**Background**
Laboratories and small workshops lay beads of adhesive, solder joints and drive screws by hand, and the results vary with the operator. We want to offer them, from our catalogue, a benchtop cartesian dispensing robot with three axes and its controls built in. It works alone or as one station of a small line. We build small machines, and expect to sell 600 a year.

**Goals**
- Cover a working volume of 200 x 200 mm by 100 mm high.
- Carry 20 kg of work and fixture, and a 6 kg tool whose centre of gravity lies up to 50 mm ahead of its mounting face.
- Move at 800 mm/s horizontally and 400 mm/s vertically.
- Return to a taught point within 0.05 mm.
- Take a 200 x 200 mm fixture with its work, 80 mm tall in all, anywhere in the travel.
- Let tools and fixtures go back to the same place after removal.

**Constraints**
- At most 480 mm wide, 630 mm deep and 520 mm tall, without plugs and cords.
- At most 30 kg, for a lift by two people.
- Single-phase mains, 100 to 230 V, in a dry room.
- The tool must stay up when power fails.
- One failed contact must not keep the emergency stop from cutting motor power. A line's two-contact guard switch must be able to do the same.
- Drops falling from the tool must not land on the drives.
- An existing hand pendant with a 25-pin D-sub plug must fit at the front, beside the operator's controls.
- Electronics must be reachable without taking the axes apart.
- The volume pays for profile dies and plastics moulds, but not for die-casting or press tools.

## Design

**What the loads ask**

The tool weighs 59 N. With its slider, block and nut, the vertical drive lifts about 62 N. The screw carries that weight 18.5 mm behind the tool face, and the tool's centre of gravity lies 50 mm ahead of the face, so the vertical guide takes a couple of 59 N × 68.5 mm = 4.0 N m all the time. The 20 kg of work rests on its guide, but it has to be accelerated. I therefore size the lengthways axis (X) by thrust and the vertical axis (Z) by weight.

**A fixed gate over moving work**

The tool could hang from an arm on one post. Take a solid 26 x 70 mm aluminium post, 133.5 mm tall. The tool and about 2.5 kg of vertical unit, 272 mm out, put 22.7 N m into it. It leans 22,700 × 133.5 / (69,000 × 102,500) = 0.0004 rad, or 0.12 mm at the needle, and that changes as the tool crosses. A gate could also travel over a fixed table, but its two feet then need guides some 340 mm apart and a drive that doesn't rack them.

So the work moves front to back on X, and a fixed gate carries the cross axis (Y) and Z. Two hollow 26 x 70 mm posts stand 318 mm apart inside. The beam is a channel, open to the front, with a closed cell along its back. In bending it hardly moves: its two 7 mm walls alone hold 83 N at mid-span to 83 × 344³ / (48 × 69,000 × 381,000) = 0.003 mm. The weight ahead of it also twists it, which is what the closed cell resists; the droop under a 6 kg tool has to be measured.

**Thrust and speed on X and Y**

A 56 mm stepper on 24 V is good for about 2,000 rpm, so 800 mm/s needs 24 mm per motor turn. A plain belt axis with a 20-tooth, 3 mm pitch pulley moves 60 mm per turn. At 0.45 N m of running torque it pushes only 0.45 × 2π / 0.060 = 47 N. A ball screw with 16 mm lead, driven by a 30-to-20-tooth belt, moves 24 mm and gives 0.45 × 2π / 0.024 × 0.86 = 101 N.

Y moves less mass, but it uses the same screw, motor, pulleys, rail and blocks, which keeps the parts common.

A motor in line with the Y screw would reach 185 + 20.5 + 70 = 276 mm from the middle and make the machine 491 mm wide. Folded back behind the beam, it leaves 430 mm over the caps. The X motor lies beside and below its screw, inside the base.

Each screw runs in two preloaded 708 angular-contact bearings at the driven end and floats in a 696 at the other. The nut has 0.5 mm of float in its seat. It finds the screw's axis before its flange is tightened, so the screw isn't bent by stacked tolerances.

**A vertical axis that must not drop**

Z uses a 10 mm screw with 12 mm lead and a 1:1 belt. A 42 mm stepper at 0.25 N m gives 0.25 × 2π / 0.012 × 0.86 = 113 N, against 62 N of weight. In line, motor, encoder and brake would end 550 mm above the bench. Folded into a box behind the unit, they keep the machine at 471 mm.

The spring-applied brake holds 0.36 N m on the motor's rear shaft. The load asks 62 × 0.012 / 2π = 0.12 N m, a factor of three. The price is that it holds through the belt: if the belt breaks, the tool falls. Before release the brake must move to the screw and close when the belt breaks; how far the tool sinks before it grips has to be tested. Two things have to be worked out for that: a seat above the pulley, where the brake's 41 mm square flange would reach 6 mm past the front of the cap, and a sensor on the screw, since the motor's encoder doesn't see the tool fall. The model still has the brake on the motor's rear shaft, with nothing to close it when the belt breaks.

**Guides, covers and mounting faces**

One 24 mm wide rail per axis resists tilting by itself, where two narrow rails would have to be aligned with each other. X and Y have two blocks at 72 mm centres, Z one long block. Every rail bears on a milled shoulder.

A rigid cover spans each horizontal drive. The carriage reaches out beneath it with two wings, and the slide bridges over the top, so a falling drop finds no opening above the X screw. The slide offers M5 threads on a 60 mm square, M4 on 40 mm and two reamed 4 mm holes. The tool slider also has two reamed holes, so tools and fixtures return to their places.

**What 600 a year pays for**

- Frames, channel, beam, posts, covers and motor boxes are extruded 6063. The base is split into two side frames and a centre channel; one die serves both frames, turned end for end. Machining is left to seats, ends, openings and holes.
- Bearing blocks, carriages, slides and joint plates are milled from 6061, with reamed pin holes.
- Panels, tray and motor plates are laser-cut steel, 2 or 3 mm thick and zinc plated. The visible front panels and small brackets are 5052.
- The bezel and three end caps are moulded in ABS with 1° of draft on their outer walls.

Motors, screws, rails, bearings, belts, brake, power supply and switches are bought.

**Power, stopping and cables**

A 150 W supply turns 100 to 240 V into 24 V. The stop button has two break contacts, each in its own channel with the pendant and the guard socket. Each channel holds one of two relays, whose contacts feed the motor stages in series, so either relay cuts the power. A chopper burns off what slowing axes return.

Rated thrust on all three axes at once, at the highest speed that still allows it, needs 100 × 0.5 + 100 × 0.5 + 110 × 0.3 = 133 W of mechanical power. The 5 A fuse passes 120 W. The motion control, which isn't in the model yet, must therefore add up what the three motor stages will draw, losses included, and lower the acceleration of a combined move that would pass 100 W. The rest is left for the brake and the panel, which hang on the same fuse.

The X and Y motors don't travel, so only the Z cable flexes. It runs in one 10 mm conduit that rolls on a shelf behind the beam, and plugs in at both ends so that it can be replaced.

**Assembly and service**

1. The side frames are pinned and screwed to the X channel, then rail, screw unit, motor and belt go on.
2. The gate is built upside down on its beam and stood on one pin under its left foot. The 6 mm holes for its M5 screws let it swing until Y is square to X.
3. Y is built like X. The finished Z axis slides down over its bracket and takes six screws.
4. Wiring, bezel, tray and rear panel follow.

The rubber feet are screwed to the frames, not the tray. For service the robot is laid on its left side. Eight screws free the rear panel, whose inlet and fan are wired to the tray by short leads, and eight more free the tray with the electronics. The cable loops to the frame are long enough to lay the tray on the bench still plugged in.

**Check against the brief**

- Working volume: met, 200 x 200 x 100 mm, with buffers 2.5 mm beyond each end.
- Payload: met for thrust, with an estimated 85 N left on Z at top speed against 62 N of weight, and for holding while the Z belt is whole. The life of the guide blocks is to be tested, above all that of the single one on Z at 4.0 N m.
- Speed: the ratios give 800 and 400 mm/s at 2,000 rpm. Thrust on X falls to an estimated 50 N at top speed, so with 20 kg it may reach 800 mm/s only on moves of nearly the full stroke. To be tested. If the buyer needs it on shorter ones, X must get a motor with more torque at 2,000 rpm.
- Repeatability of 0.05 mm: to be tested. The encoders sit on the motors, ahead of belt and screw. The play of the C10 nuts isn't specified yet; it has to be limited, or each point approached from one side.
- Fixture and work: met. The lowest part of the gate passes 93 mm above the slide, and a 200 mm plate clears the cable duct by 18 mm.
- Return of tools and fixtures: met, by two reamed holes at each face.
- Size: met in width and depth, at 430 wide and 567 deep from stop button to Y motor box. It is 471 mm tall before the brake is moved; above the screw, the 26 mm long brake makes that about 500 of the 520 mm allowed, to be checked once it is placed.
- Mass: estimated at 27 kg, to be weighed.
- Mains: met. The supply takes 100 to 240 V, and 1.2 A at 230 V becomes 2.8 A at 100 V, under the 3.15 A fuse.
- Pendant: the 25-pin socket sits beside the controls. The pendant's wiring, and whether its stop has two contacts, must be asked of the buyer.
- Access to the electronics: met, by 16 screws, none of them in an axis.
- Tool held without power: met, three times over, while the belt is whole; missed when it breaks.
- Stop and guard with one failed contact: provided for by two channels, to be tested on each machine.
- Drops: met for falling drops. The covers don't seal against fine dust.

One weakness remains outside the targets. The buffers take about 1 J by estimate, enough for homing, but 21 kg at 0.8 m/s carries 6.7 J. The controller must therefore home at no more than 50 mm/s, where 21 kg carries 0.03 J, and afterwards bring each axis to rest within its stroke, 2.5 mm short of the buffers. A fault in the control can still drive a fast axis into them. A fast axis can also run on into them when a stop, the guard or a power failure cuts motor power near the end of the stroke, since the controller can then no longer brake it. Before release X and Y need buffers, and room for them, that take this energy, or a brake that works without the controller.

design.py (build123d, millimetres) builds the pieces and their assembly, and ends with product, the parts list, where each made piece names the folder of its shop programs. Its other words: bodies: what moves as one, the first standing still; joins: how the copies of a body hold; joints: a tree, each at 0 in the pose drawn; stops: copies that meet at the end of a range; couples: gears, screws, belts and cables; order: each copy with the way it comes from, and how far; show: about six seconds of the product at work; carries: the load of its use; yearly: how many are made in a year; spec: the ratings, loads, sizes and flows of such a product; drives: what moves each axis; tools: tool points with their payload; harnesses: wires and cables with their ends, holds and runs, cut to length; tolerances: datums, sizes and fits that matter, by piece. Part 1 of 3:

FILE: design.py
import math
from functools import cache

from build123d import *


# ---------------------------------------------------------------- Sizes
# Screws: thread -> pitch, clearance hole, counterbore
PITCH = {3: 0.5, 4: 0.7, 5: 0.8, 6: 1.0}
CLEAR = {3: 3.4, 4: 4.5, 5: 5.5, 6: 6.6}
SINK = {3: 6.0, 4: 7.5, 5: 9.0, 6: 10.5}
LEAD_IN = 0.3
WASHER_M5 = (5.3, 10, 1)
CLINCH_HOLE = 4.2  # for self-clinching M3 nuts and standoffs
DIE_RADIUS = 0.5
PIN, SMALL_PIN, PIN_SEAT, PIN_ROOM, PIN_SLOT_PLAY = 4, 3, 5.2, 5.5, (0.5, 0.02)
SLOT_MOUTH, SLOT_WIDTH, SLOT_LIP, SLOT_DEPTH = 4.3, 7.3, 1.8, 4.3  # T-groove for M4 square nuts DIN 562, 7 x 2.2
NUT_WAY, NUT_WAY_DEPTH, NUT_WAY_LENGTH = 8, 5, 9  # where the nuts go in
STEEL_SHEET, LIGHT_SHEET, SHELF_SHEET, HOSE_GUIDE_SHEET = 2, 1.5, 2, 2.5
HALF_SHEET = LIGHT_SHEET / 2

# Base
BASE_HALF, BASE_LENGTH, DECK = 200, 468, 105
FOOT_HEIGHT, FOOT_DIAMETER, FOOT_X, FOOT_WEB = 10, 20, 175.5, 4
SKIRT_HALF, SKIRT_LOW, RECESS_HALF, RECESS_HIGH, RECESS_LOW = 193, 30, 185, 28, 16
DECK_SLOT, DECK_LINES = 178, (100, 162)
DECK_UNDER, DECK_SEAT, DECK_STEP, INNER_WALL = 86, 94, 56, 172
DECK_CELLS, CELL_LOW, CELL_HIGH = ((60, 88), (92, 119), (129, 146), (156, 172)), 90, 100
SILL_HALF, SILL_TOP, REBATE_HALF = 160, 19, 186
TRAY_TOP = FOOT_HEIGHT + STEEL_SHEET
SILL_SCREW_X, TRAY_SCREW_Y, FOOT_Y = 166, (14, 160, 308, 454), (48, 420)
LEDGE_SCREW_X, LEDGE_SCREW_Y, LEDGE_HALF, LEDGE = 44, (25, 130, 235, 340, 415), 53, 6
LEDGE_PIN_Y, DECK_EDGE = (378, 78), 31.4
END_SCREWS = [(124, 95), (184, 95), (182, 34)]
TRAY_VENTS, TRAY_VENT_Y, TRAY_VENT_PITCH = 24, 55, 10

# Bezel and panels; on the panels x runs across and y up the slope
BEZEL_WALL, BEZEL_NOSE, BEZEL_CHIN, BEZEL_SLOPE = 2.5, (-48, 34), -22, 17
BEZEL_CORNER = ((BASE_HALF, -14), (181, -50))
BEZEL_BOSSES = [(hand * x, z) for hand in (-1, 1) for x, z in ((140, 24), (82, 70))]
DRAFT = 1
PANEL_HALF, PANEL_SEAM, PANEL_GAP, PANEL_LOW, PANEL_HIGH, PANEL_RETURN, PANEL_RECESS = 172, -15, 2, 2, 73.2, 27, 2
STUD_ROWS, FASCIA_STUD_X, PANEL_STUD_X = (7, 66), (-164, -24), (-6, 164)
DISPLAY_AT, DISPLAY_SIZE = (26, 52), (50.3, 19)
LAMPS = [(14 + 8 * k, 38) for k in range(4)]
PENDANT_AT, PENDANT_SCREWS, PENDANT_WINDOW = (17, 21), 47.04, (42.5, 11.4)  # D-sub 25, mounted from behind
PORT_AT, PORT_SIZE, MODE_AT = (55, 22), (17, 18), (55, 27)
MODE_BODY, MODE_KNOB, MODE_LUGS = (8.6, 4.4, 4.7), (2, 2, 8), 8.2
START_AT, SELECTOR_AT, STOP_AT = (104, 22), (127, 22), (154, 25)
BUTTON_THREAD, SELECTOR_BODY, STOP_HEAD = 16, (16, 15), 31
STOP_KEY = (1.7, 9.8)  # keyway that holds the stop button while it is twisted free
BEZEL_WINDOWS = ((-11, 73, 12, 62), (91, 168, 11, 41.5))
FRONT_WINDOW, FRONT_WINDOW_RADIUS = ((36, 166), (33, 61)), 6  # way for the panel's wires
PANEL_BOARD, PANEL_BOARD_HOLES, PANEL_STANDOFF = (-26, 74, 11, 63), [(-6, 57), (69, 57), (-6, 34), (69, 16)], 8

# Electronics on the tray and the rear panel
BOARD, BOARD_STANDOFF = 1.6, 10
CONTROLLER_AT, CONTROLLER_SIZE, CONTROLLER_HOLES = (-94, 371), (126, 190), [(x, y) for x in (-58, 58) for y in (-90, -10, 90)]
DRIVER_AT, DRIVER_EDGES, DRIVER_HOLES = (-94, 170), ((-63, 113), (-45, 45)), [(x, y) for x in (-58, 58, 108) for y in (-40, 40)]
SUPPLY_AT, SUPPLY_SIZE, SUPPLY_HOLES, SUPPLY_PITCH = (106, 170), (97, 159, 30), [(-16.5, -22.5), (-16.5, 55.5)], 9.5
FILTER_AT, FILTER_HOLES = (130, 335), [(0, -27), (0, 27)]
EARTH_STUDS, RING_TONGUE, STAR_WASHER = [(150, 395), (98, 322)], 0.8, 0.5
PANEL_EARTH, BEAM_EARTH, FRAME_EARTH = (116, 36), (100, -24.5), {-1: (-124, 285, DECK_UNDER), 1: (124, 80, DECK_UNDER)}
CHANNEL_EARTH, STRAP_EARTH = (84, 18), (-124, 330, DECK_UNDER)
FAN_AT, FAN_SIZE, FAN_DEPTH, FAN_PITCH = (2, 46), 50, 10, 40
INLET_AT, INLET_BODY, INLET_SCREWS = (128, 50), (47, 27.5), 40
IO_WINDOW_AT, IO_WINDOW = (CONTROLLER_AT[0], 26.5), (62, 12)
GUARD_X, GUARD_WINDOW = 43, (18, 13)
OPTION_SLOTS, OPTION_WINDOW, OPTION_SCREWS = [(-84, 49), (-84, 71)], (64, 13), 74
STAGE_X, RIBBON_X = {"Z": -38, "Y": -10, "X": 18}, -8
MOTOR_PINS = ("B2", "A2", "B1", "A1", "GND", None, "+5V", "GND", "EA+", "EA-", "EB+", "EB-", "EZ+", "EZ-")  # pin 5 takes the screen; EZ is the index pulse
BRAKE_NETS = ("BRAKE_FEED", "BRAKE_LOW")
STAGE_PINS = {"X": MOTOR_PINS, "Y": (*MOTOR_PINS, None, None), "Z": (*MOTOR_PINS, *BRAKE_NETS, None, None)}  # three sizes, so that the plugs can't be swapped
RIBBON_NETS = ("GND", "BRAKE", "Z_EZ", "Z_EA", "Z_EB", "Z_STEP", "Z_DIR", "Z_CS", "Y_EA", "Y_EB", "GND", "Y_STEP", "Y_DIR", "Y_CS", "Y_EZ",
               "ENABLE", "FAULT", "X_EA", "X_EB", "X_STEP", "X_DIR", "X_CS", "X_EZ", "GND", "SCK", "MISO", "MOSI", "VM_SENSE",
               "TO_PANEL", "FROM_PANEL", "REARM", "K1_OFF", "K2_OFF", "LOOP", "GND", "GUARD1", "GUARD2", "GND", "COIL1", "COIL2")
LINK_NETS = ("+5V", "TO_PANEL", "FROM_PANEL", "GND", "STOP1", "STOP2", "GUARD1", "GUARD2")
STOP_NETS = ("STOP_FEED", "STOP1", "STOP_FEED", "STOP2")
SELECTOR_NETS = (*(f"BCD{k}" for k in range(8)), "GND", "GND")

# Slides: x runs along the travel from its middle toward the drive, z up from the rail's seat
STROKE, Z_STROKE, OVERRUN = 200, 100, 2.5
X_POSE, Y_POSE, Z_POSE = -50, -21, -40
FLOOR, FLOOR_UNDER, TROUGH_HALF, WALL_HALF, WALL_TOP = 1, -7, 24, 31, 37
RAIL_WIDTH, RAIL_HEIGHT, RAIL_PITCH, RAIL_SINK, RAIL_PLAY = 24, 8.5, 40, 4.5, 0.4  # MGW12 rail
RAIL_LENGTH, RAIL_MIDDLE, RAIL_HOLES, Z_RAIL_LENGTH, Z_RAIL_HOLES = 340, -10, 9, 170, 4
GUIDE_SIZE, GUIDE_HOLES, GUIDE_TAPPED, GUIDE_PLACES = (46, 40, 14), (15, 28), 3.6, (-42, 30)  # MGW12C block
Z_GUIDE_SIZE, Z_GUIDE_HOLES, GUIDE_CAP = (60.4, 40, 14), (28, 28), 7.4  # MGW12H block
SCREW_D, SCREW_LEAD, SCREW_HEIGHT = 12, 16, 30
Z_SCREW_D, Z_SCREW_LEAD, Z_SCREW_HEIGHT = 10, 12, 25.5
NUT_D, NUT_LENGTH, Z_NUT_D, Z_NUT_LENGTH, NUT_FLANGE, NUT_SINK, NUT_HOLE_ANGLE = 22, 30, 20, 24, 8, 3.2, 20
NUT_FLOAT = 0.5  # the nut is loose in its seat, and finds the screw's axis before its flange is tightened
DRIVE_FACE, FAR_FACE, Z_DRIVE_FACE, Z_FAR_FACE = 185, -185, 106, -94
FIXED_LENGTH, SUPPORT_LENGTH, BLOCK_HALF, Z_BLOCK_HALF = 20, 18, 23, 21.5
BLOCK_SCREW_Y, BLOCK_SCREW_SEAT, BLOCK_PIN_Y = 18, 43.5, 7
THRUST_BEARING, TAIL_BEARING, TAIL_FLOAT = (8, 22, 7), (6, 15, 5), 0.5  # 708A and 696
SHIM = (16, 22, 0.5)  # DIN 988; picked so that the outer rings stand 0.05 proud of the block
RETAINER_SCREWS = [(y, z) for y in (-13, 13) for z in (-8, 8)]
PLATE_SCREWS = [(-24.5, -3), (24.5, -3)]
BUFFER_Y, BUFFER_D, BUFFER_LENGTH, BUFFER_PEG = 15, 7, 8.5, 4
CARRIAGE_ENDS, CARRIAGE_HALF, CARRIAGE_TOP, WING, GUIDE_SCREW_SEAT = (-66, 54), 22, 46, 7, 41
COVER_TOP, COVER_WALL, COVER_SKIRT, COVER_SCREW_Y = 56, 2.5, 8, 11
X_COVER_HALF, Y_COVER_HALF = 39, 29
SLIDE_TOP, SLIDE_GAP, SLIDE_LEG, SLIDE_REBATE = 67, 1, 7, 4.2
X_SLIDE_LENGTH, Y_SLIDE_LENGTH = 108, 50
WORK_M5, WORK_M4 = (60, 60), (40, 40)
BRACKET_SCREWS = (28, 30)

# Belt drives: x runs along the shafts from the bearing block's outer face
MOTOR_PLATE, TENSION = 3, 3
BELT_PITCH, BELT_WIDTH, BELT_BACK, PITCH_LINE = 3, 9, 1.2, 0.38
TOOTH_RADIUS, TOOTH_HEIGHT, GROOVE_PLAY, TIP_RADIUS = 0.85, 1.14, 0.03, 0.25  # 3GT
SCREW_TEETH, MOTOR_TEETH, BELT_TEETH, Z_BELT_TEETH = 20, 30, 78, 62
HUB_D, HUB, PULLEY_FLANGE, PULLEY_FACE, BELT_FROM = 16, 5.5, 1, 10, 10
PULLEY_LENGTH, PULLEY_FROM = HUB + 2 * PULLEY_FLANGE + PULLEY_FACE, BELT_FROM - PULLEY_FLANGE
SCREW_END_D, SHAFT_FLAT = 6, 0.5
MOTOR = dict(side=56.4, length=56, pitch=47.14, pilot=38.1, shaft=6.35, rotor=35, thread=4, tapped=8)  # NEMA 23
Z_MOTOR = dict(side=42, length=48, pitch=31, pilot=22, shaft=5, rotor=25, thread=3, tapped=4.5)  # NEMA 17
ENCODER, SHAFT_LENGTH, X_MOTOR_DROP = 14, 20.5, 50
BRAKE_D, BRAKE_LENGTH, BRAKE_FLANGE = 37, 26, 3
MOTOR_SOCKET, Z_MOTOR_SOCKET = (-MOTOR["length"] - ENCODER - 6, 0, -10), (-Z_MOTOR["length"] - ENCODER, -5, -25)

# X axis
X_MIDDLE, X_SEAT = 246, DECK - WALL_TOP
X_UNDER = X_SEAT + FLOOR_UNDER
NOSE_LENGTH, NOSE_RADIUS, NOSE_SCREW = 22, 8, (27.5, 15)
TAIL_SCREW = (25, 114)

# Gate
POST_SIZE, POST_X, POST_Y, POST_SLOTS = (26, 70), 172, 417, 17
POST_PORTS = [(x, y) for x in (-6.5, 6.5) for y in (-28.5, 28.5)]
POST_PINS, POST_FLUTE = [(0, -20.5), (0, 20.5)], (5, 1.5)
POST_PLATE, POST_PLATE_REACH, POST_SEAT = 10, 56, DECK - 0.5
POST_FOOT = POST_SEAT + POST_PLATE
# Inward from the post's middle. The gate swings about one pin under its left foot, in wide screw holes, until Y is square to X
FOOT_SCREWS, GATE_PIVOT, SQUARING_HOLE = [(x, y) for x in (21, 48) for y in (-28, 0)], (21, -14), 6
HEAD_SCREWS, HEAD_PINS, HEAD_SINK, POST_SINK = [(x, y) for x in (29, 49) for y in (-28, 0)], [(14, -14), (49, -14)], 5, 6.5
CABLE_WINDOW_AT, CABLE_WINDOW = (40, 22), (22, 20)
BEAM_MIDDLE, BEAM_SEAT, BEAM_BACK = 289, 413, -19
BEAM_END = FAR_FACE - SUPPORT_LENGTH
POST_HEIGHT = BEAM_MIDDLE - WALL_HALF - POST_PLATE - POST_FOOT
DUCT_REACH, DUCT_FRONT, DUCT_SCREWS = 54, -7, (25, 108)
CAP_WALL, CAP_RADIUS, BELT_CAP, BEAM_CAP, BEAM_CAP_SCREW_Y, HAND_HOLE = 2, 3, 27, 12, 13, 8
BEAM_CAP_SCREWS = [(-BEAM_CAP_SCREW_Y, SCREW_HEIGHT), (BEAM_CAP_SCREW_Y, SCREW_HEIGHT), (0, FLOOR_UNDER / 2)]
Y_BOX_BACK, Y_BOX_LENGTH, BOX_WALL, BOX_PORT = -90, 115, 2, 5.5
Y_CAP_SCREWS, Z_CAP_SCREWS = (-11, -84), (-11, -70)
CONDUIT_Y, CONDUIT_LOW, CONDUIT_HIGH, CONDUIT_D, FITTING_THREAD, FITTING_BORE = 447, 280, 382, 10, 12, 8.5
ELBOW_Y, ELBOW_RADIUS, ELBOW_MOUTH, FITTING_LENGTH = 6, 20, 31, 18
SHELF_ENDS, SHELF_TOP, SHELF_DEPTH, SHELF_LIP, SHELF_SCREWS = (-48, 215), 274.5, 28, 10, (-30, 80, 190)
BEAM_BACK_SCREW_Y, BOX_TAB_SCREW = 25, 11

# Vertical unit
Z_MIDDLE, Z_HALF, Z_FRONT, Z_COVER_WALL, Z_RIB = 335, 25, 40, 2, 6
Z_END_LENGTH, Z_END_REBATE, Z_COVER_SCREW_Y = 13, 7, 17.5
Z_END_SCREWS, Z_END_PINS = [(-18, -3), (18, -3)], [(-8, -3.5), (8, -3.5)]
Z_BODY_SCREWS = [(x, y) for x in (-77.5, 0, 70) for y in (-17.5, 17.5)]
BRACKET, BRACKET_ENDS = 8, (-83, Z_DRIVE_FACE)
Z_LIP, Z_LIP_PLAY, Z_BLOCK_SINK = 1, 0.1, 4.4
Z_SEAT = BEAM_SEAT - SLIDE_TOP - BRACKET + FLOOR_UNDER
TOOL_SIZE, TOOL_ROWS, TOOL_M5, TOOL_M4, TOOL_RIB_Y, TOOL_WEB, TOOL_FACE = (50, 37.4), 30, 42, 14, 10, 37, 44
Z_GUIDE_SCREW_SEAT = 36
Z_SLOT, Z_SLOT_Y = (166, 10), 14.35  # the slider clears the ends with the buffers squeezed by half
GREASE_PORT, GREASE_PORT_D = (48, 18), 6
Z_BOX_BACK, Z_BOX_LOW, Z_BOX_SCREW, Z_BOX_SCREW_Z = -76, -6, 12, -11.5
HOSE_GUIDE_LOW, HOSE_GUIDE_DEPTH, HOSE_GUIDE_LIP, HOSE_GUIDE_SCREW = 58, 43, 14, 21

X, Y, Z = Vector(1, 0, 0), Vector(0, 1, 0), Vector(0, 0, 1)
ON_BASE = (Align.CENTER, Align.CENTER, Align.MIN)
HANGING = (Align.CENTER, Align.CENTER, Align.MAX)

# ---------------------------------------------------------------- Features
hole_table = []


def grid(along, across):
    return [(a * along / 2, b * across / 2) for a in (-1, 1) for b in (-1, 1)]


def row(count, pitch, middle=0):
    return [middle + (k - (count - 1) / 2) * pitch for k in range(count)]


def both(size):
    return (-size, size)


def facing(point, way):
    return Plane(origin=point, z_dir=way).location


def slab(xs, ys, zs, mode=Mode.ADD):
    with Locations((sum(xs) / 2, sum(ys) / 2, sum(zs) / 2)):
        Box(abs(xs[1] - xs[0]), abs(ys[1] - ys[0]), abs(zs[1] - zs[0]), mode=mode)


def rod(points, way, d, length, mode=Mode.ADD):
    with Locations(*[facing(p, way) for p in points]):
        Cylinder(d / 2, length, align=ON_BASE, mode=mode)


def holes(kind, points, way, d, depth, through):
    rod(points, way, d, depth, Mode.SUBTRACT)
    hole_table.extend(dict(kind=kind, at=tuple(Vector(p)), way=tuple(way), d=d, depth=depth, through=through) for p in points)


def drilled(points, way, d, depth, through=True):
    holes("drill", points, way, d, depth, through)


def tapped(points, way, size, depth, through=False):
    holes("tap", points, way, size, depth, through)
    if not through:
        rod(points, way, size - PITCH[size], depth + 2 * PITCH[size], Mode.SUBTRACT)


def counterbored(points, way, size, sink, depth):
    holes("drill", points, way, CLEAR[size], depth, True)
    holes("sink", points, way, SINK[size], sink, False)


def fitted(kind, points, way, d, depth):
    holes(kind, points, way, d, depth, False)
    with Locations(*[facing(p, way) for p in points]):
        Cone(d / 2 + LEAD_IN, d / 2, LEAD_IN, align=ON_BASE, mode=Mode.SUBTRACT)


def reamed(points, way, d, depth, wall=0):
    """The step down to the pilot hole stops a pin; in a thin wall the pilot hole goes through."""
    if wall:
        drilled(points, way, d - 0.2, wall)
    else:
        rod(points, way, d - 0.2, depth + 1, Mode.SUBTRACT)
    fitted("ream", points, way, d, depth)


def hole_and_slot(points, way, d, depth, wall=0):
    """Goes over two pins: the second stands in a slot that points at the first."""
    first, second = map(Vector, points)
    reamed([first], way, d, depth, wall)
    with BuildSketch(Plane(second, x_dir=second - first, z_dir=way)) as slot:
        SlotOverall(d + PIN_SLOT_PLAY[0], d + PIN_SLOT_PLAY[1])
    extrude(slot.sketch, depth, dir=way, mode=Mode.SUBTRACT)
    hole_table.append(dict(kind="slot", at=tuple(second), way=tuple(way), d=d + PIN_SLOT_PLAY[1], depth=depth, through=False, mouth=slot.sketch.bounding_box()))


def bored(point, way, d, depth):
    fitted("bore", [point], way, d, depth)


def patch(xs, ys, radius=0, mode=Mode.ADD):
    with Locations((sum(xs) / 2, sum(ys) / 2)):
        if radius:
            RectangleRounded(abs(xs[1] - xs[0]), abs(ys[1] - ys[0]), radius, mode=mode)
        else:
            Rectangle(abs(xs[1] - xs[0]), abs(ys[1] - ys[0]), mode=mode)


def outline(points, mode=Mode.ADD):
    turn = sum(a[0] * b[1] - b[0] * a[1] for a, b in zip(points, points[1:] + points[:1]))
    Polygon(*(points if turn > 0 else points[::-1]), align=None, mode=mode)


def t_groove(x, y, angle):
    """A T-groove whose mouth looks up, turned by angle."""
    with Locations(Location((x, y), angle)):
        patch(both(SLOT_MOUTH / 2), (-SLOT_LIP, 1), mode=Mode.SUBTRACT)
        patch(both(SLOT_WIDTH / 2), (-SLOT_DEPTH, -SLOT_LIP), mode=Mode.SUBTRACT)


def along_x(section, start, end, mode=Mode.ADD):
    extrude(Plane.YZ.offset(start) * section, end - start, dir=X, mode=mode)


def bent_section(line, sheet=LIGHT_SHEET):
    """Sheet folded along its middle line, with an inside radius of one thickness."""
    points = [Vector(p) for p in line]
    normals = [Z.cross(b - a).normalized() * sheet / 2 for a, b in zip(points, points[1:])]
    shifts = [normals[0], *((a + b) / (1 + a.dot(b) / a.dot(a)) for a, b in zip(normals, normals[1:])), normals[-1]]
    with BuildSketch() as section:
        outline([tuple(p + s)[:2] for p, s in zip(points, shifts)] + [tuple(p - s)[:2] for p, s in zip(points, shifts)][::-1])
        for k in range(1, len(points) - 1):
            inward = shifts[k] * math.copysign(1, normals[k - 1].cross(normals[k]).Z)
            fillet(section.vertices().sort_by_distance(points[k] + inward)[0], sheet)
            fillet(section.vertices().sort_by_distance(points[k] - inward)[0], 2 * sheet)
    return section.sketch


def pitch_radius(teeth):
    return teeth * BELT_PITCH / (2 * math.pi)


def centre_distance(belt_teeth, motor_teeth):
    free = (belt_teeth - (motor_teeth + SCREW_TEETH) / 2) * BELT_PITCH
    return (free + math.sqrt(free**2 - 8 * (pitch_radius(motor_teeth) - pitch_radius(SCREW_TEETH)) ** 2)) / 4


CENTRES, Z_CENTRES = centre_distance(BELT_TEETH, MOTOR_TEETH), centre_distance(Z_BELT_TEETH, SCREW_TEETH)
X_MOTOR_AT = (-math.sqrt(CENTRES**2 - X_MOTOR_DROP**2), SCREW_HEIGHT - X_MOTOR_DROP)
Y_MOTOR_AT, Z_MOTOR_AT = (0, SCREW_HEIGHT - CENTRES), (0, Z_SCREW_HEIGHT - Z_CENTRES)
BLOCK_PLACES = (DRIVE_FACE - FIXED_LENGTH / 2, FAR_FACE - SUPPORT_LENGTH / 2)
BLOCK_TOP, Z_BLOCK_TOP = COVER_TOP - COVER_WALL, Z_FRONT - Z_COVER_WALL
Z_BLOCK_PLACE = Z_DRIVE_FACE - FIXED_LENGTH / 2
Z_COVER_SCREWS = [(x, y) for x in (Z_FAR_FACE - 3, Z_BLOCK_PLACE) for y in both(Z_COVER_SCREW_Y)]
X_BLOCK_HEIGHT = COVER_TOP - WALL_TOP
TAIL_LENGTH = BASE_LENGTH - X_MIDDLE - DRIVE_FACE - 0.3


def nut_holes(nut_d):
    radius, angle = nut_d / 2 + 4, math.radians(NUT_HOLE_ANGLE)
    return grid(2 * radius * math.cos(angle), 2 * radius * math.sin(angle))


def leg_screws(cover_half, length):
    return grid(length - 14, 2 * (cover_half + SLIDE_GAP) + SLIDE_LEG)


def leg_pins(cover_half):
    return [(0, y) for y in both(cover_half + SLIDE_GAP + SLIDE_LEG / 2)]


def box_ports(half, back):
    return [(y, back + BOX_PORT) for y in both(half - BOX_PORT)]


def on_deck(points, hand):
    return [(hand * (POST_X - x), POST_Y + y) for x, y in points]


# ---------------------------------------------------------------- Base
def side_frame_section(hand):
    with BuildSketch() as section:
        outline([(DECK_EDGE, DECK_SEAT), (DECK_EDGE, DECK), (BASE_HALF - 2, DECK), (BASE_HALF, DECK - 2), (SKIRT_HALF, SKIRT_LOW),
                 (RECESS_HALF, RECESS_HIGH), (RECESS_HALF, RECESS_LOW), (SKIRT_HALF, RECESS_LOW - 1), (SKIRT_HALF, FOOT_HEIGHT),
                 (REBATE_HALF, FOOT_HEIGHT), (REBATE_HALF, TRAY_TOP), (SILL_HALF, TRAY_TOP), (SILL_HALF, SILL_TOP), (INNER_WALL, SILL_TOP),
                 (INNER_WALL, DECK_UNDER), (DECK_STEP, DECK_UNDER), (DECK_STEP, DECK_SEAT)])
        t_groove(DECK_SLOT, DECK, 0)
        t_groove(RECESS_HALF, (RECESS_HIGH + RECESS_LOW) / 2, -90)
        fillet(section.vertices(), DIE_RADIUS)
        for x in DECK_LINES:
            outline([(x - 0.8, DECK), (x, DECK - 0.6), (x + 0.8, DECK)], Mode.SUBTRACT)
        for cell in DECK_CELLS:
            patch(cell, (CELL_LOW, CELL_HIGH), 2, Mode.SUBTRACT)
        with BuildSketch(mode=Mode.SUBTRACT) as side_cell:
            outline([(INNER_WALL + 4, 39), (SKIRT_HALF - 3.5, 39), (BASE_HALF - 5.5, CELL_LOW), (INNER_WALL + 4, CELL_LOW)])
            fillet(side_cell.vertices(), 2)
        if hand < 0:
            mirror(about=Plane.YZ, mode=Mode.REPLACE)
    return section.sketch


def post_pad(hand):
    """The milled seat of a foot plate: its span in x and y, and its corner radius."""
    return (hand * (POST_X - POST_PLATE_REACH - 2), hand * (POST_X + POST_SIZE[0] / 2 + 2)), [POST_Y + y for y in both(POST_SIZE[1] / 2 + 2)], 6


def side_frame(hand):
    with BuildPart() as frame:
        extrude(Plane.XZ * side_frame_section(hand), BASE_LENGTH, dir=Y)
        tapped([(hand * LEDGE_SCREW_X, y, DECK_SEAT) for y in LEDGE_SCREW_Y], Z, 4, 7.5)
        hole_and_slot([(hand * LEDGE_SCREW_X, y, DECK_SEAT) for y in LEDGE_PIN_Y], Z, PIN, PIN_ROOM)
        tapped([(hand * SILL_SCREW_X, y, TRAY_TOP) for y in TRAY_SCREW_Y], Z, 4, SILL_TOP - TRAY_TOP, True)
        tapped([(hand * FOOT_X, y, TRAY_TOP) for y in FOOT_Y], Z, 4, 9)
        with BuildSketch(Plane.XY.offset(POST_SEAT)):
            patch(*post_pad(hand))
        extrude(amount=DECK - POST_SEAT, mode=Mode.SUBTRACT)
        drilled([(x, y, POST_SEAT) for x, y in on_deck(FOOT_SCREWS, hand)], -Z, SQUARING_HOLE, POST_SEAT - DECK_UNDER)
        tapped([FRAME_EARTH[hand]], Z, 4, 8.5)
        tapped([(hand * x, 0, z) for x, z in END_SCREWS], Y, 4, 9.5)
        tapped([(hand * x, BASE_LENGTH, z) for x, z in END_SCREWS], -Y, 4, 9.5)
        if hand < 0:
            reamed([(x, y, POST_SEAT) for x, y in on_deck([GATE_PIVOT], hand)], -Z, PIN, PIN_SEAT)
            tapped([STRAP_EARTH], Z, 4, 8.5)
            with BuildSketch(Plane.XY.offset(DECK)):
                with Locations(*on_deck([CABLE_WINDOW_AT], hand)):
                    RectangleRounded(*CABLE_WINDOW, 5)
            extrude(amount=DECK_UNDER - DECK, mode=Mode.SUBTRACT)
    return frame.part


def make_left_frame():
    return side_frame(-1)


def make_right_frame():
    return side_frame(1)


def rail_seat(start, end, screws, wall=-FLOOR_UNDER):
    """The rail bears on the seat's +y shoulder."""
    slab((start, end), (-RAIL_WIDTH / 2 - RAIL_PLAY, RAIL_WIDTH / 2), (0, FLOOR), Mode.SUBTRACT)
    tapped([(x, 0, 0) for x in screws], -Z, 4, wall, True)


def block_seats():
    tapped([(x, y, FLOOR) for x in BLOCK_PLACES for y in both(BLOCK_SCREW_Y)], -Z, 4, FLOOR - FLOOR_UNDER, True)
    reamed([(x, y, 0) for x in BLOCK_PLACES for y in both(BLOCK_PIN_Y)], -Z, PIN, PIN_SEAT - FLOOR, -FLOOR_UNDER)


def x_channel_section():
    with BuildSketch() as section:
        patch(both(WALL_HALF), (FLOOR_UNDER, WALL_TOP))
        patch(both(LEDGE_HALF), (DECK_SEAT - X_SEAT - LEDGE, DECK_SEAT - X_SEAT))
        patch(both(TROUGH_HALF), (FLOOR, WALL_TOP), mode=Mode.SUBTRACT)
        fillet(section.vertices(), DIE_RADIUS)
    return section.sketch


def make_x_channel():
    with BuildPart() as channel:
        along_x(x_channel_section(), -X_MIDDLE, DRIVE_FACE)
        rail_seat(-X_MIDDLE, DRIVE_FACE, row(RAIL_HOLES, RAIL_PITCH, RAIL_MIDDLE))
        block_seats()
        drilled([(y - X_MIDDLE, x, DECK_SEAT - X_SEAT) for y in LEDGE_SCREW_Y for x in both(LEDGE_SCREW_X)], -Z, CLEAR[4], LEDGE)
        reamed([(y - X_MIDDLE, x, DECK_SEAT - X_SEAT) for y in LEDGE_PIN_Y for x in both(LEDGE_SCREW_X)], -Z, PIN, PIN_SEAT, LEDGE)
        tapped([(*CHANNEL_EARTH, FLOOR)], -Z, 4, FLOOR - FLOOR_UNDER, True)
        tapped([(NOSE_SCREW[1] - X_MIDDLE, y, WALL_TOP) for y in both(NOSE_SCREW[0])], -Z, 3, 6.5)
        tapped([(DRIVE_FACE, y, z) for y, z in PLATE_SCREWS], -X, 4, 8.5)
    return channel.part


def base_outline():
    half = [(SKIRT_HALF, FOOT_HEIGHT), (SKIRT_HALF, RECESS_LOW - 1), (RECESS_HALF, RECESS_LOW), (RECESS_HALF, RECESS_HIGH),
            (SKIRT_HALF, SKIRT_LOW), (BASE_HALF, DECK - 2), (BASE_HALF - 2, DECK)]
    outline(half + [(-x, z) for x, z in half[::-1]])
    with Locations(*[(hand * x, z) for hand in both(1) for x, z in END_SCREWS]):
        Circle(2.5, mode=Mode.SUBTRACT)


def make_front_plate():
    with BuildPart() as plate:
        with BuildSketch():
            base_outline()
            patch(both(PANEL_HALF + 0.3), (DECK - PANEL_RECESS, DECK), mode=Mode.SUBTRACT)
            patch(*FRONT_WINDOW, FRONT_WINDOW_RADIUS, Mode.SUBTRACT)
            with Locations(*BEZEL_BOSSES):
                SlotOverall(6.5, CLEAR[4] + 0.3, mode=Mode.SUBTRACT)
        extrude(amount=STEEL_SHEET)
    return plate.part


def make_rear_panel():
    with BuildPart() as panel:
        with BuildSketch():
            base_outline()
            patch(both(X_COVER_HALF), (DECK - 10, DECK + X_BLOCK_HEIGHT), 3)
            for hand in both(1):  # nuts slide through into the four T-grooves
                with Locations(Location((hand * DECK_SLOT, DECK)), Location((hand * RECESS_HALF, (RECESS_HIGH + RECESS_LOW) / 2), 90)):
                    RectangleRounded(NUT_WAY, 2 * NUT_WAY_DEPTH, 0.5, mode=Mode.SUBTRACT)
            with Locations(*[(x, TAIL_SCREW[1]) for x in both(TAIL_SCREW[0])]):
                Circle(CLEAR[3] / 2, mode=Mode.SUBTRACT)
            with Locations(FAN_AT):
                with GridLocations(FAN_PITCH, FAN_PITCH, 2, 2):
                    Circle(CLEAR[3] / 2, mode=Mode.SUBTRACT)
                for z in row(7, 6.5):
                    with Locations((0, z)):
                        SlotOverall(round(2 * math.sqrt(23**2 - z**2)), 4, mode=Mode.SUBTRACT)
            with Locations(INLET_AT):
                RectangleRounded(INLET_BODY[0] + 0.8, INLET_BODY[1] + 0.8, 1, mode=Mode.SUBTRACT)
                with GridLocations(1, INLET_SCREWS, 1, 2):
                    Circle(CLEAR[3] / 2, mode=Mode.SUBTRACT)
            with Locations(IO_WINDOW_AT):
                RectangleRounded(*IO_WINDOW, 1, mode=Mode.SUBTRACT)
                with Locations((GUARD_X, 0.5)):
                    RectangleRounded(*GUARD_WINDOW, 1, mode=Mode.SUBTRACT)
            with Locations(*OPTION_SLOTS):
                RectangleRounded(*OPTION_WINDOW, 1, mode=Mode.SUBTRACT)
                with GridLocations(OPTION_SCREWS, 1, 2, 1):
                    Circle(CLINCH_HOLE / 2, mode=Mode.SUBTRACT)
        extrude(amount=STEEL_SHEET)
    return panel.part


def make_slot_cover():
    with BuildPart() as cover:
        with BuildSketch():
            RectangleRounded(OPTION_SCREWS + 10, OPTION_WINDOW[1] + 5, 2)
            with GridLocations(OPTION_SCREWS, 1, 2, 1):
                Circle(CLEAR[3] / 2, mode=Mode.SUBTRACT)
        extrude(amount=LIGHT_SHEET)
    return cover.part


def make_tray():
    with BuildPart() as tray:
        with BuildSketch():
            patch(both(REBATE_HALF - 1), (0.5, BASE_LENGTH - 0.5), 2)
            with Locations(*[(x, y) for x in both(SILL_SCREW_X) for y in TRAY_SCREW_Y]):
                Circle(2.5, mode=Mode.SUBTRACT)
            with Locations(*[(x, y) for x in both(REBATE_HALF) for y in FOOT_Y]):  # the feet stay on the frames
                SlotCenterToCenter(2 * (REBATE_HALF - FOOT_X), FOOT_DIAMETER + 2, mode=Mode.SUBTRACT)
            for middle, points, d in ((CONTROLLER_AT, CONTROLLER_HOLES, CLINCH_HOLE), (DRIVER_AT, DRIVER_HOLES, CLINCH_HOLE), (SUPPLY_AT, SUPPLY_HOLES, CLEAR[3]),
                                      (FILTER_AT, FILTER_HOLES, 3), ((0, 0), EARTH_STUDS, 4)):
                with Locations(middle), Locations(*points):
                    Circle(d / 2, mode=Mode.SUBTRACT)
            with Locations((0, TRAY_VENT_Y)), GridLocations(TRAY_VENT_PITCH, 1, TRAY_VENTS, 1):
                SlotOverall(40, 4, rotation=90, mode=Mode.SUBTRACT)
        extrude(amount=STEEL_SHEET)
    return tray.part


SLOPE = Plane(origin=(0, *BEZEL_NOSE), x_dir=X, z_dir=(0, -math.cos(math.radians(BEZEL_SLOPE)), math.sin(math.radians(BEZEL_SLOPE))))
BEZEL_BACK = Plane.XZ.offset(STEEL_SHEET)


def bezel_body(wall=0.0):
    """The bezel's outside, or with a wall the room in it."""
    (x0, y0), (x1, y1) = BEZEL_CORNER
    top = DECK - 1.5 * wall
    chin = Plane(origin=(0, *BEZEL_NOSE), z_dir=(0, FOOT_HEIGHT - BEZEL_NOSE[1], BEZEL_NOSE[0] - BEZEL_CHIN))
    corners = [Plane(origin=(hand * x0, y0, 0), z_dir=(hand * (y0 - y1), x1 - x0, 0)) for hand in both(1)]
    with BuildPart() as body:
        with BuildSketch(BEZEL_BACK):
            outline([(-SKIRT_HALF + wall, FOOT_HEIGHT + wall), (SKIRT_HALF - wall, FOOT_HEIGHT + wall), (BASE_HALF - wall, top), (-BASE_HALF + wall, top)])
        extrude(amount=60, taper=DRAFT)
        for face in (SLOPE, chin, *corners):
            split(bisect_by=face.offset(-wall), keep=Keep.BOTTOM)
        if not wall:
            fillet(body.edges() - body.faces().sort_by(Axis.Y)[-1].edges(), 2)
    return body.part


def bezel_posts(radius, taper, wall):
    with BuildPart() as posts:
        with BuildSketch(BEZEL_BACK):
            with Locations(*BEZEL_BOSSES):
                Circle(radius)
        extrude(amount=45, taper=taper)
        add(bezel_body(wall), mode=Mode.INTERSECT)
    return posts.part


def bezel_room():
    with BuildPart() as room:
        add(bezel_body(BEZEL_WALL))
        add(bezel_posts(4.1, -0.55, BEZEL_WALL / 2), mode=Mode.SUBTRACT)
        add(bezel_posts(2.52, 0.55, BEZEL_WALL - 0.5))
    return room.part


def bezel_moulding():
    with BuildPart() as bezel:
        add(bezel_body())
        add(bezel_room(), mode=Mode.SUBTRACT)
        with BuildSketch(BEZEL_BACK):
            patch(both(PANEL_HALF + 0.3), (DECK - PANEL_RECESS, DECK + 1))
        extrude(amount=30, taper=-DRAFT, mode=Mode.SUBTRACT)
        with BuildSketch(BEZEL_BACK.offset(20)):
            for x0, x1, low, high in BEZEL_WINDOWS:
                patch((x0, x1), (SLOPE.from_local_coords((0, low, -BEZEL_WALL)).Z, SLOPE.from_local_coords((0, high, 0)).Z), 1.5)
        extrude(amount=30, taper=-DRAFT, mode=Mode.SUBTRACT)
    return bezel.part


def make_bezel():
    with BuildPart() as bezel:
        add(bezel_moulding())
        drilled([SLOPE.from_local_coords((x, y, 0)) for x in FASCIA_STUD_X + PANEL_STUD_X for y in STUD_ROWS], -SLOPE.z_dir, 3.8, BEZEL_WALL)
    return bezel.part


PANEL_LINE = [(PANEL_LOW, HALF_SHEET), (PANEL_HIGH, HALF_SHEET),
              (PANEL_HIGH + PANEL_RETURN * math.sin(math.radians(BEZEL_SLOPE)), HALF_SHEET - PANEL_RETURN * math.cos(math.radians(BEZEL_SLOPE)))]


def panel_blank(xs, stud_x):
    """A sloping face whose top edge is folded back level with the deck."""
    along_x(bent_section(PANEL_LINE), *xs)
    rod([(x, y, 0) for x in stud_x for y in STUD_ROWS], Z, 3, LIGHT_SHEET, Mode.SUBTRACT)


def make_fascia():
    with BuildPart() as fascia:
        panel_blank((-PANEL_HALF, PANEL_SEAM - PANEL_GAP / 2), FASCIA_STUD_X)
    return fascia.part


def make_control_panel():
    with BuildPart() as panel:
        panel_blank((PANEL_SEAM + PANEL_GAP / 2, PANEL_HALF), PANEL_STUD_X)
        with BuildSketch():
            for middle, (wide, high) in ((DISPLAY_AT, [s + 1 for s in DISPLAY_SIZE]), (PENDANT_AT, PENDANT_WINDOW), (PORT_AT, PORT_SIZE),
                                         (SELECTOR_AT, [s + 0.4 for s in SELECTOR_BODY])):
                with Locations(middle):
                    RectangleRounded(wide, high, 0.5)
            with Locations(PENDANT_AT):
                SlotCenterToCenter(PENDANT_SCREWS, 5.2)
            with Locations(STOP_AT):
                patch(both(STOP_KEY[0] / 2), (0, STOP_KEY[1]))
            for points, d in ((LAMPS, 4), ((START_AT, STOP_AT), BUTTON_THREAD + 0.2), (PANEL_BOARD_HOLES, CLINCH_HOLE), ([PANEL_EARTH], 4)):
                with Locations(*points):
                    Circle(d / 2)
        extrude(amount=LIGHT_SHEET, mode=Mode.SUBTRACT)
    return panel.part


def bare_board(xs, ys, points, lugs=()):
    with BuildPart() as board:
        with BuildSketch():
            patch(xs, ys)
            with Locations(*points):
                Circle(1.6, mode=Mode.SUBTRACT)
            for lug in lugs:
                with Locations(lug):
                    Circle(0.75, mode=Mode.SUBTRACT)
        extrude(amount=BOARD)
    return board.part


def make_controller_board():
    return bare_board(both(CONTROLLER_SIZE[0] / 2), both(CONTROLLER_SIZE[1] / 2), CONTROLLER_HOLES)


def make_driver_board():
    return bare_board(*DRIVER_EDGES, DRIVER_HOLES)


def make_panel_board():
    """Its underside faces the panel."""
    return bare_board(PANEL_BOARD[:2], [-y for y in PANEL_BOARD[2:]], [(x, -y) for x, y in PANEL_BOARD_HOLES], [(x, -MODE_AT[1]) for x in row(2, MODE_LUGS, MODE_AT[0])])


# ---------------------------------------------------------------- Parts that the slides share
def thrust_seat(height):
    drilled([(0, 0, height)], -X, 18, FIXED_LENGTH)
    bored((0, 0, height), -X, THRUST_BEARING[1], 2 * THRUST_BEARING[2] + SHIM[2])
    tapped([(0, y, height + z) for y, z in RETAINER_SCREWS], -X, 3, 6)
    drilled([(-FIXED_LENGTH, y, height) for y in both(BUFFER_Y)], X, BUFFER_PEG, BUFFER_PEG + 0.5, False)


def tail_seat(height):
    bored((0, 0, height), -X, TAIL_BEARING[1], TAIL_BEARING[2] + 2 * TAIL_FLOAT)
    drilled([(0, y, height) for y in both(BUFFER_Y)], -X, BUFFER_PEG, BUFFER_PEG + 0.5, False)


def bearing_block(length):
    slab((-length, 0), both(BLOCK_HALF), (FLOOR, BLOCK_TOP))
    counterbored([(-length / 2, y, BLOCK_TOP) for y in both(BLOCK_SCREW_Y)], -Z, 4, BLOCK_TOP - BLOCK_SCREW_SEAT, BLOCK_TOP - FLOOR)
    tapped([(-length / 2, y, BLOCK_TOP) for y in both(COVER_SCREW_Y)], -Z, 4, 9)
    hole_and_slot([(-length / 2, y, FLOOR) for y in both(BLOCK_PIN_Y)], Z, PIN, PIN_ROOM)


def make_fixed_block():
    with BuildPart() as block:
        bearing_block(FIXED_LENGTH)
        thrust_seat(SCREW_HEIGHT)
    return block.part


def make_support_block():
    with BuildPart() as block:
        bearing_block(SUPPORT_LENGTH)
        drilled([(0, 0, SCREW_HEIGHT)], -X, 12.5, SUPPORT_LENGTH)
        tail_seat(SCREW_HEIGHT)
        tapped([(-SUPPORT_LENGTH, y, SCREW_HEIGHT) for y in both(BEAM_CAP_SCREW_Y)], X, 3, 7)
    return block.part


def nut_seat(start, length, height, nut_d, nut_length, screw_d):
    drilled([(start, 0, height)], X, screw_d + 2, length)
    fitted("room", [(start, 0, height)], X, nut_d + NUT_FLOAT, nut_length + 1)
    tapped([(start, y, height + z) for y, z in nut_holes(nut_d)], X, 3, 6)


def carriage(cover_half, length):
    with BuildPart() as body:
        slab(CARRIAGE_ENDS, both(CARRIAGE_HALF), (GUIDE_SIZE[2], CARRIAGE_TOP))
        with BuildSketch(Plane.XY.offset(CARRIAGE_TOP)) as wings:
            patch(CARRIAGE_ENDS, both(CARRIAGE_HALF))
            patch(both(length / 2), both(cover_half + SLIDE_GAP + SLIDE_LEG))
            fillet([v for v in wings.vertices() if abs(v.Y) < CARRIAGE_HALF + 1 and CARRIAGE_ENDS[0] + 1 < v.X < CARRIAGE_ENDS[1] - 1], 7)
        extrude(amount=-WING)
        nut_seat(CARRIAGE_ENDS[0], CARRIAGE_ENDS[1] - CARRIAGE_ENDS[0], SCREW_HEIGHT, NUT_D, NUT_LENGTH, SCREW_D)
        counterbored([(place + x, y, CARRIAGE_TOP) for place in GUIDE_PLACES for x, y in grid(*GUIDE_HOLES)], -Z, 3,
                     CARRIAGE_TOP - GUIDE_SCREW_SEAT, CARRIAGE_TOP - GUIDE_SIZE[2])
        tapped([(x, y, CARRIAGE_TOP) for x, y in leg_screws(cover_half, length)], -Z, 4, WING, True)
        reamed([(x, y, CARRIAGE_TOP) for x, y in leg_pins(cover_half)], -Z, PIN, PIN_SEAT, WING)
    return body.part


def make_x_carriage():
    return carriage(X_COVER_HALF, X_SLIDE_LENGTH)


def make_y_carriage():
    return carriage(Y_COVER_HALF, Y_SLIDE_LENGTH)


BRIDGE = SLIDE_TOP - COVER_TOP - SLIDE_GAP


def saddle(cover_half, length):
    """A bridge over the cover, with a leg on each wing of the carriage."""
    inner, outer, ledge = cover_half + SLIDE_GAP, cover_half + SLIDE_GAP + SLIDE_LEG, SLIDE_TOP - SLIDE_REBATE
    slab(both(length / 2), both(outer), (CARRIAGE_TOP, SLIDE_TOP))
    slab(both(length / 2), both(inner), (CARRIAGE_TOP, SLIDE_TOP - BRIDGE), Mode.SUBTRACT)
    for hand in both(1):
        slab(both(length / 2), (hand * (inner - 0.5), hand * outer), (ledge, SLIDE_TOP), Mode.SUBTRACT)
    drilled([(x, y, CARRIAGE_TOP) for x, y in leg_screws(cover_half, length)], Z, CLEAR[4], ledge - CARRIAGE_TOP)
    hole_and_slot([(x, y, CARRIAGE_TOP) for x, y in leg_pins(cover_half)], Z, PIN, PIN_ROOM)


def make_work_slide():
    with BuildPart() as slide:
        saddle(X_COVER_HALF, X_SLIDE_LENGTH)
        tapped([(x, y, SLIDE_TOP) for x, y in grid(*WORK_M5)], -Z, 5, BRIDGE, True)
        tapped([(x, y, SLIDE_TOP) for x, y in grid(*WORK_M4)], -Z, 4, BRIDGE, True)
        reamed([(0, y, SLIDE_TOP) for y in both(WORK_M5[1] / 2)], -Z, PIN, 5)
    return slide.part


def make_y_slide():
    with BuildPart() as slide:
        saddle(Y_COVER_HALF, Y_SLIDE_LENGTH)
        tapped([(x, y, SLIDE_TOP) for x, y in grid(*BRACKET_SCREWS)], -Z, 5, BRIDGE, True)
        reamed([(x, 0, SLIDE_TOP) for x in both(BRACKET_SCREWS[0] / 2)], -Z, PIN, PIN_SEAT)
    return slide.part


def hood_section(half, low, top, wall, radius):
    with BuildSketch() as section:
        patch(both(half), (low, top))
        fillet(section.vertices().group_by(Axis.Y)[-1], radius)
        patch(both(half - wall), (low - 5, top - wall), DIE_RADIUS, Mode.SUBTRACT)
        fillet(section.vertices().group_by(Axis.Y)[0], DIE_RADIUS)
    return section.sketch


def cover_section(half):
    return hood_section(half, COVER_TOP - COVER_SKIRT, COVER_TOP, COVER_WALL, 3)


def slide_cover(half, start):
    with BuildPart() as cover:
        along_x(cover_section(half), start + 0.4, DRIVE_FACE - 0.4)
        drilled([(x, y, COVER_TOP) for x in BLOCK_PLACES for y in both(COVER_SCREW_Y)], -Z, CLEAR[4], COVER_WALL)
    return cover.part


def make_x_cover():
    return slide_cover(X_COVER_HALF, NOSE_LENGTH - X_MIDDLE)


def make_y_cover():
    return slide_cover(Y_COVER_HALF, BEAM_END)


def make_nose_block():
    with BuildPart() as block:
        slab(both(X_COVER_HALF), (0, NOSE_LENGTH), (0, X_BLOCK_HEIGHT))
        fillet(block.edges().filter_by(Axis.Y).group_by(Axis.Z)[-1], 3)
        with BuildSketch(Plane.YZ) as side:
            patch((0, NOSE_LENGTH), (0, X_BLOCK_HEIGHT))
            fillet(side.vertices().sort_by_distance((0, X_BLOCK_HEIGHT))[0], NOSE_RADIUS)
        extrude(amount=X_COVER_HALF, both=True, mode=Mode.INTERSECT)
        counterbored([(x, NOSE_SCREW[1], X_BLOCK_HEIGHT) for x in both(NOSE_SCREW[0])], -Z, 3, 4, X_BLOCK_HEIGHT)
    return block.part


TAIL_POCKET = (both(24), (-10, TAIL_LENGTH - 9), (0, 10))  # room for the pulley


def make_tail_block():
    with BuildPart() as block:
        slab(both(X_COVER_HALF), (0, TAIL_LENGTH), (0, X_BLOCK_HEIGHT))
        fillet(block.edges().filter_by(Axis.Y).group_by(Axis.Z)[-1], 3)
        with BuildSketch():
            patch(*TAIL_POCKET[:2], 7)
        extrude(amount=TAIL_POCKET[2][1], mode=Mode.SUBTRACT)
        tapped([(x, TAIL_LENGTH, TAIL_SCREW[1] - DECK) for x in both(TAIL_SCREW[0])], -Y, 3, 7)
    return block.part


def drive_openings(height, motor_at, motor):
    """The plate clamps the bearings' outer rings; the motor slides in slots to tension the belt."""
    angle = math.degrees(math.atan2(motor_at[1] - height, motor_at[0]))
    with Locations((0, height)):
        Circle(9, mode=Mode.SUBTRACT)
        with Locations(*RETAINER_SCREWS):
            Circle(CLEAR[3] / 2, mode=Mode.SUBTRACT)
    with Locations(motor_at):
        SlotCenterToCenter(TENSION, motor["pilot"] + 0.5, rotation=angle, mode=Mode.SUBTRACT)
        with GridLocations(motor["pitch"], motor["pitch"], 2, 2):
            SlotCenterToCenter(TENSION, CLEAR[motor["thread"]], rotation=angle, mode=Mode.SUBTRACT)


def make_x_motor_plate():
    y, z = round(X_MOTOR_AT[0]), X_MOTOR_AT[1]
    with BuildPart() as plate:
        with BuildSketch() as blank:
            outline([(20, 44), (-20, 44), (-20, 30), (-38, z + 31), (y - 31, z + 31), (y - 31, z - 31), (y + 31, z - 31), (32, -10), (32, 14), (20, 26)])
            fillet(blank.vertices(), 3)
            drive_openings(SCREW_HEIGHT, X_MOTOR_AT, MOTOR)
            with Locations(*PLATE_SCREWS):
                Circle(CLEAR[4] / 2, mode=Mode.SUBTRACT)
        extrude(amount=MOTOR_PLATE)
    return plate.part

def make_y_motor_plate():
    with BuildPart() as plate:
        with BuildSketch():
            patch(both(WALL_HALF), (Y_BOX_BACK, COVER_TOP), CAP_RADIUS)
            drive_openings(SCREW_HEIGHT, Y_MOTOR_AT, MOTOR)
            with Locations(*PLATE_SCREWS):
                Circle(CLEAR[4] / 2, mode=Mode.SUBTRACT)
            with Locations(*box_ports(WALL_HALF, Y_BOX_BACK)):
                Circle(CLEAR[3] / 2, mode=Mode.SUBTRACT)
        extrude(amount=MOTOR_PLATE)
        tapped([(0, z, MOTOR_PLATE) for z in Y_CAP_SCREWS], -Z, 3, MOTOR_PLATE, True)
    return plate.part


def make_z_motor_plate():
    with BuildPart() as plate:
        with BuildSketch():
            patch(both(Z_HALF), (Z_BOX_BACK, Z_FRONT), CAP_RADIUS)
            drive_openings(Z_SCREW_HEIGHT, Z_MOTOR_AT, Z_MOTOR)
            with Locations(*box_ports(Z_HALF, Z_BOX_BACK)):
                Circle(CLEAR[3] / 2, mode=Mode.SUBTRACT)
        extrude(amount=MOTOR_PLATE)
        tapped([(0, z, MOTOR_PLATE) for z in Z_CAP_SCREWS], -Z, 3, MOTOR_PLATE, True)
    return plate.part


def cap_body(half, span, height, wall=0):
    """A cap's outside, or with a wall the room in it."""
    with BuildPart() as body:
        with BuildSketch():
            patch(both(half - wall), (span[0] + wall, span[1] - wall))
        extrude(amount=height - wall, taper=DRAFT)
        fillet(body.edges() - body.edges().group_by(Axis.Z)[0], CAP_RADIUS - wall)
    return body.part


def cap(half, span, height, screws, hand_hole=None):
    with BuildPart() as shell:
        add(cap_body(half, span, height))
        add(cap_body(half, span, height, CAP_WALL), mode=Mode.SUBTRACT)
        with BuildSketch():
            with Locations(*screws):
                Circle(4.7)
        extrude(amount=height - 1, taper=-DRAFT)
        with BuildSketch(Plane.XY.offset(CAP_WALL)):
            with Locations(*screws):
                Circle(3.1)
        extrude(amount=height, taper=-DRAFT, mode=Mode.SUBTRACT)
        rod([(*p, 0) for p in screws], Z, 3.8, CAP_WALL, Mode.SUBTRACT)
        if hand_hole:
            with BuildSketch(Plane.XY.offset(height - CAP_WALL)):
                with Locations((0, hand_hole)):
                    Circle(HAND_HOLE / 2)
            extrude(amount=CAP_WALL, taper=-3, mode=Mode.SUBTRACT)
    return shell.part


Y_BELT_COVER = (WALL_HALF, (Y_BOX_BACK, COVER_TOP), BELT_CAP)
Z_CAP = (Z_HALF, (Z_BOX_BACK, Z_FRONT), BELT_CAP)
END_CAP = (WALL_HALF, (BEAM_BACK, COVER_TOP), BEAM_CAP)


def make_y_belt_cover():
    return cap(*Y_BELT_COVER, [(0, z) for z in Y_CAP_SCREWS], SCREW_HEIGHT)


def make_z_cap():
    return cap(*Z_CAP, [(0, z) for z in Z_CAP_SCREWS], Z_SCREW_HEIGHT)


def make_beam_cap():
    return cap(*END_CAP, BEAM_CAP_SCREWS)


# ---------------------------------------------------------------- Gate
def post_section():
    with BuildSketch() as section:
        RectangleRounded(*POST_SIZE, 2)
        for hand in both(1):
            for y in both(POST_SLOTS):
                t_groove(hand * POST_SIZE[0] / 2, y, -90 * hand)
        patch(both(9.5), both(10), mode=Mode.SUBTRACT)
        patch(both(5.5), both(16), mode=Mode.SUBTRACT)
        with Locations((0, -POST_SIZE[1] / 2)):
            Rectangle(POST_FLUTE[0], 2 * POST_FLUTE[1], mode=Mode.SUBTRACT)
        fillet([v for v in section.vertices() if abs(v.Y) < 25 or abs(v.X) < POST_FLUTE[0]], DIE_RADIUS)
        with Locations(*POST_PORTS):
            Circle((6 - PITCH[6]) / 2, mode=Mode.SUBTRACT)
    return section.sketch


def make_post():
    with BuildPart() as post:
        extrude(post_section(), POST_HEIGHT, dir=Z)
        tapped([(x, y, 0) for x, y in POST_PORTS], Z, 6, 14.5)
        tapped([(x, y, POST_HEIGHT) for x, y in POST_PORTS], -Z, 6, 14.5)
        reamed([(x, y, 0) for x, y in POST_PINS], Z, PIN, PIN_SEAT)
        reamed([(x, y, POST_HEIGHT) for x, y in POST_PINS], -Z, PIN, PIN_SEAT)
        with BuildSketch(Plane.XY.offset(POST_HEIGHT)):  # the grooves' lips are cut away at the head, where the nuts go in
            with GridLocations(POST_SIZE[0], 2 * POST_SLOTS, 2, 2):
                RectangleRounded(2 * SLOT_DEPTH, NUT_WAY, 2)
        extrude(amount=-NUT_WAY_LENGTH, mode=Mode.SUBTRACT)
        tapped([(0, POST_SIZE[1] / 2, z) for z in DUCT_SCREWS], -Y, 3, 6)
    return post.part


def post_plate(hand, end):
    """The post stands on z = 0; the plate lies under it at the foot and over it at the head."""
    out = -Z if end == "foot" else Z
    spot = lambda points: [Vector(-hand * x, y) for x, y in points]
    with BuildPart() as plate:
        with BuildSketch():
            patch((hand * POST_SIZE[0] / 2, -hand * POST_PLATE_REACH), both(POST_SIZE[1] / 2), 2)
            if hand < 0:
                with Locations(*spot([CABLE_WINDOW_AT])):
                    RectangleRounded(*CABLE_WINDOW, 5, mode=Mode.SUBTRACT)
        extrude(amount=POST_PLATE, dir=out)
        counterbored([p + out * POST_PLATE for p in spot(POST_PORTS)], -out, 6, POST_SINK, POST_PLATE)
        hole_and_slot(spot(POST_PINS), out, PIN, PIN_ROOM)
        if end == "head":
            counterbored(spot(HEAD_SCREWS), out, 5, HEAD_SINK, POST_PLATE)
            reamed([p + out * POST_PLATE for p in spot(HEAD_PINS)], -out, PIN, PIN_SEAT)
        else:
            tapped([p + out * POST_PLATE for p in spot(FOOT_SCREWS)], -out, 5, POST_PLATE, True)
            if hand < 0:
                reamed([p + out * POST_PLATE for p in spot([GATE_PIVOT])], -out, PIN, PIN_ROOM)
    return plate.part


def make_left_foot_plate():
    return post_plate(-1, "foot")


def make_right_foot_plate():
    return post_plate(1, "foot")


def make_left_head_plate():
    return post_plate(-1, "head")


def make_right_head_plate():
    return post_plate(1, "head")


def beam_section():
    with BuildSketch() as section:
        patch(both(WALL_HALF), (BEAM_BACK, WALL_TOP))
        patch(both(TROUGH_HALF), (FLOOR, WALL_TOP), mode=Mode.SUBTRACT)
        fillet(section.vertices(), DIE_RADIUS)
        patch(both(21), (BEAM_BACK + 4, FLOOR_UNDER), 0.8, Mode.SUBTRACT)
    return section.sketch


Y_BOX_END = DRIVE_FACE - Y_BOX_LENGTH
BEAM_BACK_SCREWS = [(-x, BEAM_BACK_SCREW_Y) for x in SHELF_SCREWS] + [(Y_BOX_END - BOX_TAB_SCREW, y) for y in both(BEAM_BACK_SCREW_Y)]


def make_beam():
    under = lambda points: [(-x, WALL_HALF, BEAM_SEAT - y) for hand in both(1) for x, y in on_deck(points, hand)]
    with BuildPart() as beam:
        along_x(beam_section(), BEAM_END, DRIVE_FACE)
        rail_seat(BEAM_END, DRIVE_FACE, row(RAIL_HOLES, RAIL_PITCH, RAIL_MIDDLE))
        block_seats()
        tapped([p for p in under(HEAD_SCREWS) if p[2] > FLOOR], -Y, 5, WALL_HALF - TROUGH_HALF, True)
        tapped([p for p in under(HEAD_SCREWS) if p[2] < FLOOR], -Y, 5, 8.5)
        for pair in (under(HEAD_PINS)[:2], under(HEAD_PINS)[2:]):
            hole_and_slot(pair, -Y, PIN, PIN_ROOM, WALL_HALF - TROUGH_HALF)
        tapped([(DRIVE_FACE, y, z) for y, z in PLATE_SCREWS], -X, 4, 8.5)
        tapped([(x, y, BEAM_BACK) for x, y in BEAM_BACK_SCREWS], Z, 3, 6)
        tapped([(*BEAM_EARTH, BEAM_BACK)], Z, 4, 8.5)
        tapped([(BEAM_END, *BEAM_CAP_SCREWS[-1])], X, 3, 7)
    return beam.part


def motor_cover_section(half, front, back):
    with BuildSketch() as section:
        patch(both(half), (back, front))
        patch(both(half - BOX_WALL), (back + 2 * BOX_PORT - 1, front), mode=Mode.SUBTRACT)
        patch(both(half - 2 * BOX_PORT + 1), (back + BOX_WALL, front), mode=Mode.SUBTRACT)
        fillet(section.vertices() - section.vertices().group_by(Axis.Y)[0], DIE_RADIUS)
        fillet(section.vertices().group_by(Axis.Y)[0], CAP_RADIUS)
    return section.sketch


Y_BOX = (WALL_HALF, BEAM_BACK - 0.3, Y_BOX_BACK)
Y_BOX_NOTCH = [POST_X - CABLE_WINDOW_AT[0] + x for x in both(CABLE_WINDOW[0] / 2)], (BEAM_SEAT - POST_Y - CABLE_WINDOW_AT[1] - CABLE_WINDOW[1] / 2, BEAM_BACK + 10)
